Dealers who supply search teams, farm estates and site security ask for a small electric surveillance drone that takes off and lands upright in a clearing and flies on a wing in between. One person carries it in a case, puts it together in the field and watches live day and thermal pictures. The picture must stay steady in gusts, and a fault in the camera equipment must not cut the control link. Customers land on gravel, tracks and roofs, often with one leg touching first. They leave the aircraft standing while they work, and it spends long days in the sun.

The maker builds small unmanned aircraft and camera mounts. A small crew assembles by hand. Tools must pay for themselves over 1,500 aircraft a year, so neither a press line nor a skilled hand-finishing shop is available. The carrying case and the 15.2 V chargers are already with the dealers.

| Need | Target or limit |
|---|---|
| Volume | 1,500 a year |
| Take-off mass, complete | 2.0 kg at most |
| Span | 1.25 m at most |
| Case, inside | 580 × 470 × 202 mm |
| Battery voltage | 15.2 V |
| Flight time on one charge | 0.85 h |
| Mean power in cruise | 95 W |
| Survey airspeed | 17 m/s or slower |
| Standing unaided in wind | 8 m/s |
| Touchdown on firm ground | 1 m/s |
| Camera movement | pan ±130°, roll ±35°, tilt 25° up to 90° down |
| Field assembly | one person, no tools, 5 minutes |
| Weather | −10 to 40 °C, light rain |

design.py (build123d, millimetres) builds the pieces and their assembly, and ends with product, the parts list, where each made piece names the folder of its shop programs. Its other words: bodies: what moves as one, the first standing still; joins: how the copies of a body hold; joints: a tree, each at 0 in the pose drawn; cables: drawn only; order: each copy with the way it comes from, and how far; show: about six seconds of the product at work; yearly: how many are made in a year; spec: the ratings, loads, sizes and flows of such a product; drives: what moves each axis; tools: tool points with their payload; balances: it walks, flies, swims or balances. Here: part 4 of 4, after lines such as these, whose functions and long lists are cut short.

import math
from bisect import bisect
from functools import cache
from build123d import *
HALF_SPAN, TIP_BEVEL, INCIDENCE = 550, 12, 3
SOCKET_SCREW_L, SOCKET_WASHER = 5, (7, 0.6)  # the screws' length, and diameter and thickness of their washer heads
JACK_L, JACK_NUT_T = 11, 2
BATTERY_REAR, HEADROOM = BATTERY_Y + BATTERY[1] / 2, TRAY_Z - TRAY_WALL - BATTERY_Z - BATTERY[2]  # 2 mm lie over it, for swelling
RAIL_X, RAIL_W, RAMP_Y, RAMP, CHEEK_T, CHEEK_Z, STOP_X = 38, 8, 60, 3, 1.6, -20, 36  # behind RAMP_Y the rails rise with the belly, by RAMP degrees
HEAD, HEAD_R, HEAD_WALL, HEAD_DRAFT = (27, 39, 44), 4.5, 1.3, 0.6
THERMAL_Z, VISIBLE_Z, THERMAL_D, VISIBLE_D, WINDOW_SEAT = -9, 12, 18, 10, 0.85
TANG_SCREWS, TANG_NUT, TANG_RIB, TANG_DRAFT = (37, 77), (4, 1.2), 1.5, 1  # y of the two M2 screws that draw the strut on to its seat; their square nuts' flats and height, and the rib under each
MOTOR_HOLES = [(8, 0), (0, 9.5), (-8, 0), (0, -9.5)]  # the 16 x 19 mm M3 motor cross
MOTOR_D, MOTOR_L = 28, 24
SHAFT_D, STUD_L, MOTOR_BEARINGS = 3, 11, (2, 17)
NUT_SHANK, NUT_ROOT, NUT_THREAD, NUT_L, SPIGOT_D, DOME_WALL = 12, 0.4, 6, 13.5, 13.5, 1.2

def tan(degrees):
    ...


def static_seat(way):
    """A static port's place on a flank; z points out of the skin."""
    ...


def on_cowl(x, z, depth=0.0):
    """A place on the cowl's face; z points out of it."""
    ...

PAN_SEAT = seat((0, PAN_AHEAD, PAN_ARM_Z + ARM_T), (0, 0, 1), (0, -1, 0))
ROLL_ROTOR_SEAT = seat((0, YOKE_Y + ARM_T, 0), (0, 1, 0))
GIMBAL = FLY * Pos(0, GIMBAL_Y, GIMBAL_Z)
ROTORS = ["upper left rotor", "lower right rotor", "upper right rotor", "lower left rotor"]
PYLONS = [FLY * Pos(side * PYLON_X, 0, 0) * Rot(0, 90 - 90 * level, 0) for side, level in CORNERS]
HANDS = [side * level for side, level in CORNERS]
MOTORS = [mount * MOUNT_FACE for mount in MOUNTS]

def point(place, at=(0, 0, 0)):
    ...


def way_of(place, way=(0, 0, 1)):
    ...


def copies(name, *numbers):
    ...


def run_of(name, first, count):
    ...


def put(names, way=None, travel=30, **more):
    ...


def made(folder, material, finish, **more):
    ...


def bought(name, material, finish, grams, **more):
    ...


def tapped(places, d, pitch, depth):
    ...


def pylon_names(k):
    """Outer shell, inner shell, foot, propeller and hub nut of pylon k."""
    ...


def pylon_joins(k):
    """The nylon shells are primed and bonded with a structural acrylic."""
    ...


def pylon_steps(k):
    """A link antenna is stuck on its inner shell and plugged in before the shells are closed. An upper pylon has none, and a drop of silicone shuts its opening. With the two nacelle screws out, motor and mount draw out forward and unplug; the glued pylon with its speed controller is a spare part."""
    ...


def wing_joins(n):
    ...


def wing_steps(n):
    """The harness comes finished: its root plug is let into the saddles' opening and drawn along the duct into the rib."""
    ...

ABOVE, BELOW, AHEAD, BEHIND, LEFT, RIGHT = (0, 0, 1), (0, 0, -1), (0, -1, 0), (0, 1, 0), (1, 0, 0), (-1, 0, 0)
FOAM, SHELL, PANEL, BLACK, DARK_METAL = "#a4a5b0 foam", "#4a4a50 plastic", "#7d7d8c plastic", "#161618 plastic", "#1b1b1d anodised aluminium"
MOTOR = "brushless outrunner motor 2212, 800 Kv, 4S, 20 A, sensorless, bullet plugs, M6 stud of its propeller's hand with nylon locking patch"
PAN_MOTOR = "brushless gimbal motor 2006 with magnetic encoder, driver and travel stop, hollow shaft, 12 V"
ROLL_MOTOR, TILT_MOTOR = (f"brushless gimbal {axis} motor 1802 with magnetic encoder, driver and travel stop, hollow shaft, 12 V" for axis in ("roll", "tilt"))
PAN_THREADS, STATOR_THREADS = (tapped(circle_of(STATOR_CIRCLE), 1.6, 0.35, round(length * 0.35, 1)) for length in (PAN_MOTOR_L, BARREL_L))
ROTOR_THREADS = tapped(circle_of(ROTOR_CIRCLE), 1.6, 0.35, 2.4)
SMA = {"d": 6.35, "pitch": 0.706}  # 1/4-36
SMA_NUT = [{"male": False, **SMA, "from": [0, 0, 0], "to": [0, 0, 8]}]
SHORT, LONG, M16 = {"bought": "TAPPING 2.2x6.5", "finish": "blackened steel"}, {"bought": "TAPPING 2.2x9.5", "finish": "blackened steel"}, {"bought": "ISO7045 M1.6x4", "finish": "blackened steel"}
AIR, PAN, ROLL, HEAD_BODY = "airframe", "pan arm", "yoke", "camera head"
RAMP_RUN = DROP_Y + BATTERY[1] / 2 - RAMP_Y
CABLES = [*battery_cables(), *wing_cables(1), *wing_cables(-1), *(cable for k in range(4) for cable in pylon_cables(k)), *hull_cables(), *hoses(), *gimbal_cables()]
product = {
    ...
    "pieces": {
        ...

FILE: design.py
        "Spinner": made("spinner", "ASA", BLACK),
        "Damper plate": made("damper_plate", "aluminium 5052-H32", DARK_METAL),
        "Pan arm": made("pan_arm", "aluminium 5052-H32", DARK_METAL),
        "Yoke": made("yoke", "aluminium 5052-H32", DARK_METAL),
        "Idler": made("idler", "aluminium 6061-T6", DARK_METAL),
        "Pan arm cap": made("pan_cap", "ASA", BLACK),
        "Left yoke cap": made("yoke_cap_left", "ASA", BLACK),
        "Right yoke cap": made("yoke_cap_right", "ASA", BLACK),
        "Head shell": made("head_shell", "PA6-GF30", BLACK),
        "Head cover": made("head_cover", "PA6-GF30", BLACK),
        "Power board": made("power_board", "FR4", "green"),
        "Flight controller": made("flight_controller", "FR4", "green"),
        "Speed controller": made("speed_controller", "FR4", "green"),
        "Spar": bought("carbon fibre tube 10 x 8, 298 long", "carbon fibre", BLACK, 13),
        "Rear rod": bought("carbon fibre tube 6 x 4, 377 long", "carbon fibre", BLACK, 9),
        "Spar sleeve": bought("carbon fibre tube 12 x 10.1, 229.6 long", "carbon fibre", BLACK, 11),
        "Root plug": bought("panel plug with guide pin, 2 power contacts 40 A, 2 signal contacts and 1 coaxial", "PA6", "#d9a514 plastic", 3),
        "Root socket": bought("floating panel socket with two ears, 2 power contacts 40 A, 2 signal contacts and 1 coaxial", "PA6", "#d9a514 plastic", 3),
        "Pylon plug": bought("keyed blade plug, 2 power contacts 20 A, 1 signal contact and 1 coaxial with a push-on socket behind", "PA6", "#d9a514 plastic", 2.5),
        "Pylon socket": bought("floating twin blade socket, two separate ways, each with 2 power contacts 20 A, 1 signal contact and 1 coaxial", "PA6", "#d9a514 plastic", 4),
        "Antenna plug": bought("miniature push-on coaxial plug 2.8 mm, on the antenna's lead", "brass", "gold", 0.2),
        "Battery plug": bought("XT60 cable plug, 60 A", "PA6", "#d9a514 plastic", 4),
        "Bus capacitor": bought("conductive polymer capacitor 330 uF 35 V, 10 x 12.5, 5 A ripple", "aluminium", "aluminium", 1.5),
        "Motor stator": bought(MOTOR, "aluminium", "#8e8e94 aluminium", 20, threads=tapped(MOTOR_HOLES, 3, 0.5, 4.5)),
        "Motor winding": bought(MOTOR, "copper", "copper", 10),
        "Motor bearing": bought(MOTOR, "steel", "steel", 0.4),
        "Motor bell": bought(MOTOR, "steel", "#c9c9d0 aluminium", 15, threads=[{"male": True, "d": NUT_THREAD, "pitch": 1, "from": [0, 0, MOTOR_L], "to": [0, 0, MOTOR_L + STUD_L]}]),  # two studs are right-handed and two left-handed
        "Motor magnet ring": bought(MOTOR, "steel", "nickel", 8),
        "Lead bush": bought("silicone cable bush 4.5 x 4", "silicone", "black rubber", 0.1),
        "Wire bush": bought("silicone cable bush 5.4 x 4.9", "silicone", "black rubber", 0.02),
        "Gimbal plug": bought("keyed micro-coax plug 2.8 x 1.6 x 7 for threading through hinges, on its lead", "PA6", "white plastic", 0.05),
        "Pan stator": bought(PAN_MOTOR, "aluminium", DARK_METAL, 11, threads=PAN_THREADS),
        "Pan rotor": bought(PAN_MOTOR, "steel", DARK_METAL, 8, threads=ROTOR_THREADS),
        "Roll stator": bought(ROLL_MOTOR, "aluminium", DARK_METAL, 6, threads=STATOR_THREADS),
        "Roll rotor": bought(ROLL_MOTOR, "steel", DARK_METAL, 5, threads=ROTOR_THREADS),
        "Tilt stator": bought(TILT_MOTOR, "aluminium", DARK_METAL, 6, threads=STATOR_THREADS),
        "Tilt rotor": bought(TILT_MOTOR, "steel", DARK_METAL, 5, threads=ROTOR_THREADS),
        "Idler bearing inner": {"bought": "BEARING 684"},
        "Idler bearing outer": {"bought": "BEARING 684"},
        "Thermal camera": bought("thermal camera core 640 x 512, 13.5 mm F1.0 lens, 5 V 1 W", "aluminium", DARK_METAL, 28),
        "Visible camera": bought("4K camera module 8 MP, 8 mm F1.6 lens, 5 V 0.5 W", "aluminium", DARK_METAL, 8),
        "Gimbal gyro": bought("6-axis IMU board 12 x 8 for a gimbal's camera, 3.3 V 0.02 W", "FR4", "#1f4f9a plastic", 0.4),
        "Thermal window": bought("germanium window 18 x 1", "glass", "#b9c65a glass", 1.4),
        "Visible window": bought("coated glass window 10 x 1", "glass", "#8f93a3 glass", 0.2),
        "Gimbal processor": bought("gimbal control and tracking module 4 TOPS with heat sink and 25 mm fan, 12 to 18 V 5.4 W", "aluminium", "aluminium", 26),
        "Damper": bought("silicone gimbal damper ball 9 mm", "silicone", "black rubber", 0.6),
        "Video radio": bought("5.8 GHz video radio module with heat sink and blower, 9 to 18 V 6 W", "aluminium", "aluminium", 42),
        "Control radio": bought("2.4 GHz control radio module with two antenna sockets, 5 V 0.5 W", "aluminium", "aluminium", 4),
        "Satellite receiver": bought("GNSS receiver module with compass, 5 V 0.3 W", "FR4", "#1f4f9a plastic", 6),
        "Airspeed sensor": bought("differential pressure airspeed sensor module, 5 V 0.02 W", "PA6", BLACK, 3),
        "Static port": bought("flush static pressure port, flange 6 mm, nipple 2 x 13", "PA6", "#a4a5b0 plastic", 0.05),
        "Hose tee": bought("hose tee for 1.6 mm bore", "PA6", "white plastic", 0.1),
        "Antenna jack": bought("SMA bulkhead jack 1/4-36", "brass", "gold", 2, threads=[{"male": True, **SMA, "from": [0, 0, 0], "to": [0, 0, JACK_L]}]),
        "Jack nut": bought("SMA panel nut 1/4-36 with toothed face", "brass", "gold", 0.4, threads=[{"male": False, **SMA, "from": [0, 0, 0], "to": [0, 0, JACK_NUT_T]}]),
        "Video antenna": bought("5.8 GHz blade antenna with SMA plug", "ABS", BLACK, 16, threads=SMA_NUT),
        "Satellite antenna": bought("GNSS helical antenna with SMA plug", "ABS", BLACK, 9, threads=SMA_NUT),
        "Blade antenna": bought("2.4 GHz adhesive blade antenna", "ABS", SHELL, 2),
        "Flat antenna": bought("2.4 GHz adhesive flat antenna", "ABS", SHELL, 1),
        "Battery": bought("lithium polymer battery 4S 15.2 V 5.5 Ah with protection, thermistor, XT60 socket and lifting ribbon", "ABS", "#26262a plastic", 450),
        "Battery pad": bought("self-adhesive soft polyurethane foam strip 8 x 3, 30 long", "foam", "#26262a foam", 0.05),
        "Hatch magnet": {"bought": "MAGNET 6x3"},
        "Foot insert": {"bought": "INSERT M3x4"},
        "Thumb screw": bought("thumb screw M3 x 20 with knurled aluminium knob and nylon locking patch", "stainless steel 304", "steel", 3, threads=[{"male": True, "d": 3, "pitch": 0.5, "from": [0, 0, 0], "to": [0, 0, -20]}]),
        **dict.fromkeys(("Board screw", "Radio screw", "Nose screw", "Chin screw", "Pylon screw", "Controller screw", "Processor screw, thread lock"), SHORT),
        **dict.fromkeys(("Cover screw", "Lip screw", "Nacelle screw"), LONG),
        **dict.fromkeys(("Pan stator screw, thread lock", "Pan arm screw, thread lock", "Yoke screw, thread lock"), M16),
        "Tilt rotor screw, thread lock": {"bought": "ISO7045 M1.6x3"},
        "Socket screw": bought("washer head tapping screw for plastics 2.2 x 5, washer 7", "steel", "blackened steel", 0.4, threads=[{"male": True, "d": 2.2, "pitch": -0.99, "from": [0, 0, 0], "to": [0, 0, -SOCKET_SCREW_L]}]),
        "Head screw": {"bought": "TAPPING 1.7x5", "finish": "blackened steel"},
        "Foot screw": bought("pan head screw ISO 7045 M2 x 5 with nylon locking patch", "steel", "zinc steel", 0.25, threads=[{"male": True, "d": 2, "pitch": 0.4, "from": [0, 0, 0], "to": [0, 0, -5]}]),  # no liquid thread lock, which cracks ASA
        "Foot nut": bought("square thin nut DIN 562 M2", "steel", "zinc steel", 0.12, threads=tapped([(0, 0)], 2, 0.4, TANG_NUT[1])),
        "Motor screw, thread lock": {"bought": "ISO7045 M3x6"},
    },
    "bodies": {
        AIR: ["Lower fuselage-1"],
        **{name: [f"Motor bell-{k + 1}", f"Motor magnet ring-{k + 1}", f"Spinner-{k + 1}", *pylon_names(k)[3:]] for k, name in enumerate(ROTORS)},
        PAN: ["Pan rotor-1", "Pan arm-1", "Pan arm cap-1", "Roll stator-1", *run_of("Pan arm screw, thread lock", 1, 6)],
        ROLL: ["Roll rotor-1", "Yoke-1", "Left yoke cap-1", "Right yoke cap-1", "Tilt stator-1", "Idler-1", "Idler bearing inner-1", "Wire bush-1", *run_of("Yoke screw, thread lock", 1, 9)],
        HEAD_BODY: ["Tilt rotor-1", "Head shell-1", "Head cover-1", "Idler bearing outer-1", "Thermal camera-1", "Visible camera-1", "Gimbal gyro-1", "Thermal window-1", "Visible window-1", *run_of("Head screw", 1, 2), *run_of("Tilt rotor screw, thread lock", 1, 3)],
    },
    "joins": [
        *([name, "Lower fuselage-1", "glue"] for name in ("Upper fuselage-1", "Frame tray-1", "Spar sleeve-1", "Bulkhead-1", "Battery latch-1", *run_of("Static port", 1, 2))),
        *([name, "Upper fuselage-1", "glue"] for name in ("Bulkhead-1", "Spar sleeve-1", "Pitot mast-1", *run_of("Hatch magnet", 1, 4))),
        *([name, "Battery hatch-1", "glue"] for name in run_of("Hatch magnet", 5, 4)),
        *([f"Hatch magnet-{n}", f"Hatch magnet-{n + 4}", "magnet"] for n in (1, 2, 3, 4)),
        *([name, "Frame tray-1", "glue"] for name in ("Spar sleeve-1", "Airspeed sensor-1", "Control radio-1", "Hose tee-1", *run_of("Battery pad", 1, 2))),
        ["Pitot tube-1", "Pitot mast-1", "glue"],
        ["Battery plug-1", "Battery-1", "press"],  # its sprung contacts grip
        ["Gimbal gyro-1", "Head shell-1", "glue"],
        ["Battery-1", "Battery latch-1", "snap"],
        *([name, other, "snap"] for name in run_of("Damper", 1, 4) for other in ("Chin-1", "Damper plate-1")),  # their soft buttons are pulled through the holes
        ["Pan arm cap-1", "Pan arm-1", "glue"],  # the three caps sit on transfer tape and peel off for service
        *([f"{side} yoke cap-1", "Yoke-1", "glue"] for side in ("Left", "Right")),
        *([f"{kind} {part}-1", "Head shell-1", "glue"] for kind in ("Thermal", "Visible") for part in ("camera", "window")),
        ["Wire bush-1", "Yoke-1", "press"],  # this and the lead bushes are drawn as squeezed into their holes
        *([name, "Gimbal processor-1", "press"] for name in run_of("Gimbal plug", 1, 6)),
        ["Idler bearing outer-1", "Head cover-1", "glue"],
        *(join for n in (1, 2) for join in wing_joins(n)),
        *(join for k in range(4) for join in pylon_joins(k)),
    ],
    "joints": [
        *({"name": name, "type": "hinge", "on": AIR, "moves": name, "at": point(place, (0, 0, 12)), "axis": way_of(place)} for name, place in zip(ROTORS, MOTORS)),
        {"name": "gimbal pan", "type": "hinge", "on": AIR, "moves": PAN, "at": point(GIMBAL * PAN_SEAT, (0, 0, 8)), "axis": [0, 0, 1], "range": [-150, 150]},
        {"name": "gimbal roll", "type": "hinge", "on": PAN, "moves": ROLL, "at": point(GIMBAL * ROLL_ROTOR_SEAT, (0, 0, 4)), "axis": [0, 1, 0], "range": [-45, 45]},
        {"name": "gimbal tilt", "type": "hinge", "on": ROLL, "moves": HEAD_BODY, "at": point(GIMBAL), "axis": [-1, 0, 0], "range": [-120, 30]},
    ],
    "drives": [
        *({"joint": name, "by": [f"Motor stator-{k + 1}", f"Motor bell-{k + 1}"], "rated": 0.11, "peak": 0.2, "speed": 51000, "brake": False} for k, name in enumerate(ROTORS)),
        {"joint": "gimbal pan", "by": ["Pan stator-1", "Pan rotor-1"], "rated": 0.03, "peak": 0.06, "speed": 180, "brake": False},
        {"joint": "gimbal roll", "by": ["Roll stator-1", "Roll rotor-1"], "rated": 0.015, "peak": 0.035, "speed": 180, "brake": False},
        {"joint": "gimbal tilt", "by": ["Tilt stator-1", "Tilt rotor-1"], "rated": 0.015, "peak": 0.035, "speed": 180, "brake": False},
    ],
    "tools": [{"on": "Thermal window-1", "at": point(GIMBAL, (0, -HEAD[1] / 2, THERMAL_Z)), "payload_kg": 0}],
    "cables": CABLES,
    "order": [
        *(group for k in range(4) for group in pylon_steps(k)),
        *({"group": f"wing {n}", "steps": wing_steps(n)} for n in (1, 2)),
        {"group": "head", "steps": [
            put("Head shell-1"), put(["Tilt rotor-1", "Tilt stator-1"], LEFT), put(run_of("Tilt rotor screw, thread lock", 1, 3), RIGHT, 40),
            put(["Thermal camera-1", "Visible camera-1", "Gimbal gyro-1"], RIGHT, 40), put(["Thermal window-1", "Visible window-1"], AHEAD),
            put("Head cover-1", RIGHT), put(run_of("Head screw", 1, 2), RIGHT), put(["Idler bearing outer-1", "Idler bearing inner-1"], RIGHT), put("Idler-1", RIGHT)]},
        {"group": "pan arm", "steps": [put("Pan arm-1"), put(["Roll stator-1", "Roll rotor-1"], AHEAD, 50), put(run_of("Pan arm screw, thread lock", 4, 3), BEHIND)]},
        {"group": "gimbal", "steps": [
            put("Damper plate-1"), put(["Pan stator-1", "Pan rotor-1"], BELOW), put(run_of("Pan stator screw, thread lock", 1, 3), ABOVE),
            put(run_of("Damper", 1, 4), BELOW), put("Chin-1", BELOW, 50),
            put("@pan arm", BELOW, 50), put(run_of("Pan arm screw, thread lock", 1, 3), BELOW), put("Yoke-1", AHEAD, 70), put(run_of("Yoke screw, thread lock", 1, 3), AHEAD),
            put("@head", AHEAD, 70),  # the idler is pushed in by its gap on the way, and the head's leads trail in the yoke's slot
            put(run_of("Yoke screw, thread lock", 4, 3), LEFT), put(run_of("Yoke screw, thread lock", 7, 3), RIGHT), put("Wire bush-1", LEFT),  # all leads are threaded now
            put("Gimbal processor-1", ABOVE), put(run_of("Processor screw, thread lock", 1, 2), ABOVE), put(run_of("Gimbal plug", 1, 6), AHEAD),
            put("Pan arm cap-1", path=[[0, 2, 0], [0, 0, -50]]), put("Left yoke cap-1", LEFT), put("Right yoke cap-1", RIGHT)]},
        {"group": "radio", "steps": [
            put("Radio cover-1"), put(run_of("Antenna jack", 1, 3), BELOW), put(run_of("Jack nut", 1, 3), ABOVE), put("Video radio-1", BELOW), put(run_of("Radio screw", 1, 4), BELOW)]},
        {"group": "pitot", "steps": [put("Pitot mast-1"), put("Pitot tube-1", path=[[0, 2.6, 0], [0, 0, -45]])]},
        {"group": "tray", "steps": [put("Frame tray-1"), put(["Hose tee-1", *run_of("Battery pad", 1, 2)], BELOW)]},
        {"group": "hatch", "steps": [put("Battery hatch-1"), put(run_of("Hatch magnet", 5, 4), BELOW)]},
        *({"group": f"root {n}", "steps": [put(f"Fuselage rib-{n}"), put(f"Root socket-{n}", way), put(run_of("Socket screw", 2 * n - 1, 2), way)]} for n, way in ((1, RIGHT), (2, LEFT))),
        put("Lower fuselage-1"), *(put(f"Static port-{n}", way_of(static_seat(way))) for n, way in ((1, 1), (2, -1))), put("Battery latch-1", ABOVE, 60), put("@tray", ABOVE, 60),
        put(["Power board-1", "Flight controller-1", "Satellite receiver-1", "Airspeed sensor-1", "Control radio-1"], ABOVE, 50), put(run_of("Board screw", 1, 10), ABOVE, 50),
        put("Spar sleeve-1", ABOVE), put("@root 1", LEFT), put("@root 2", RIGHT), put("Upper fuselage-1", ABOVE, 60), put("Bulkhead-1", AHEAD),
        put("@pitot", ABOVE), put(run_of("Hatch magnet", 1, 4), ABOVE),
        put("@gimbal", AHEAD, 60), put(run_of("Chin screw", 1, 2), way_of(on_cowl(0, 0)), 8),
        put("Nose shell-1", AHEAD, 110), put("Nose screw-1", RIGHT), put("Nose screw-2", LEFT), put("Lip screw-1", BELOW, 12),
        put("@radio", ABOVE, 50), put(run_of("Cover screw", 1, 4), ABOVE), put([*run_of("Video antenna", 1, 2), "Satellite antenna-1"], ABOVE),
        put("@wing 1", LEFT, 130), put("@wing 2", RIGHT, 130),
        *(put(f"@pylon {k + 1}", way_of(PYLONS[k])) for k in range(4)),
        put(copies("Thumb screw", 1, 3), path=[[0, 0, -35], [0, -280, 0]]), put(copies("Thumb screw", 2, 4), path=[[0, 0, -35], [0, 180, 0]]),
        put("Battery-1", path=[[0, RAMP_Y - BATTERY_REAR, 0], [0, RAMP_RUN, RAMP_RUN * tan(RAMP)], [0, 0, 80]]),  # it presses its latch down on the way
        put("Battery plug-1", path=[[0, 12, 0], [0, 0, 60]]), put("@hatch", ABOVE),
        *(put(f"@propeller {k + 1}", way_of(MOTORS[k]), 20) for k in range(4)),
    ],
    "show": [
        {"move": {**{name: hand * 540 * n for name, hand in zip(ROTORS, HANDS)}, "gimbal pan": pan, "gimbal roll": roll, "gimbal tilt": tilt}, "seconds": 1.2, "steady": True}
        for n, (pan, roll, tilt) in enumerate([(-80, 0, -20), (80, 0, -40), (20, 25, -90), (0, -25, -30), (0, 0, 0)], 1)
    ],
    "spec": {"grams": 1750, "size": [2 * HALF_SPAN, None, None], "volts": 15.2, "watts": 95, "run_hours": 0.85, "use": "outdoor"},
}
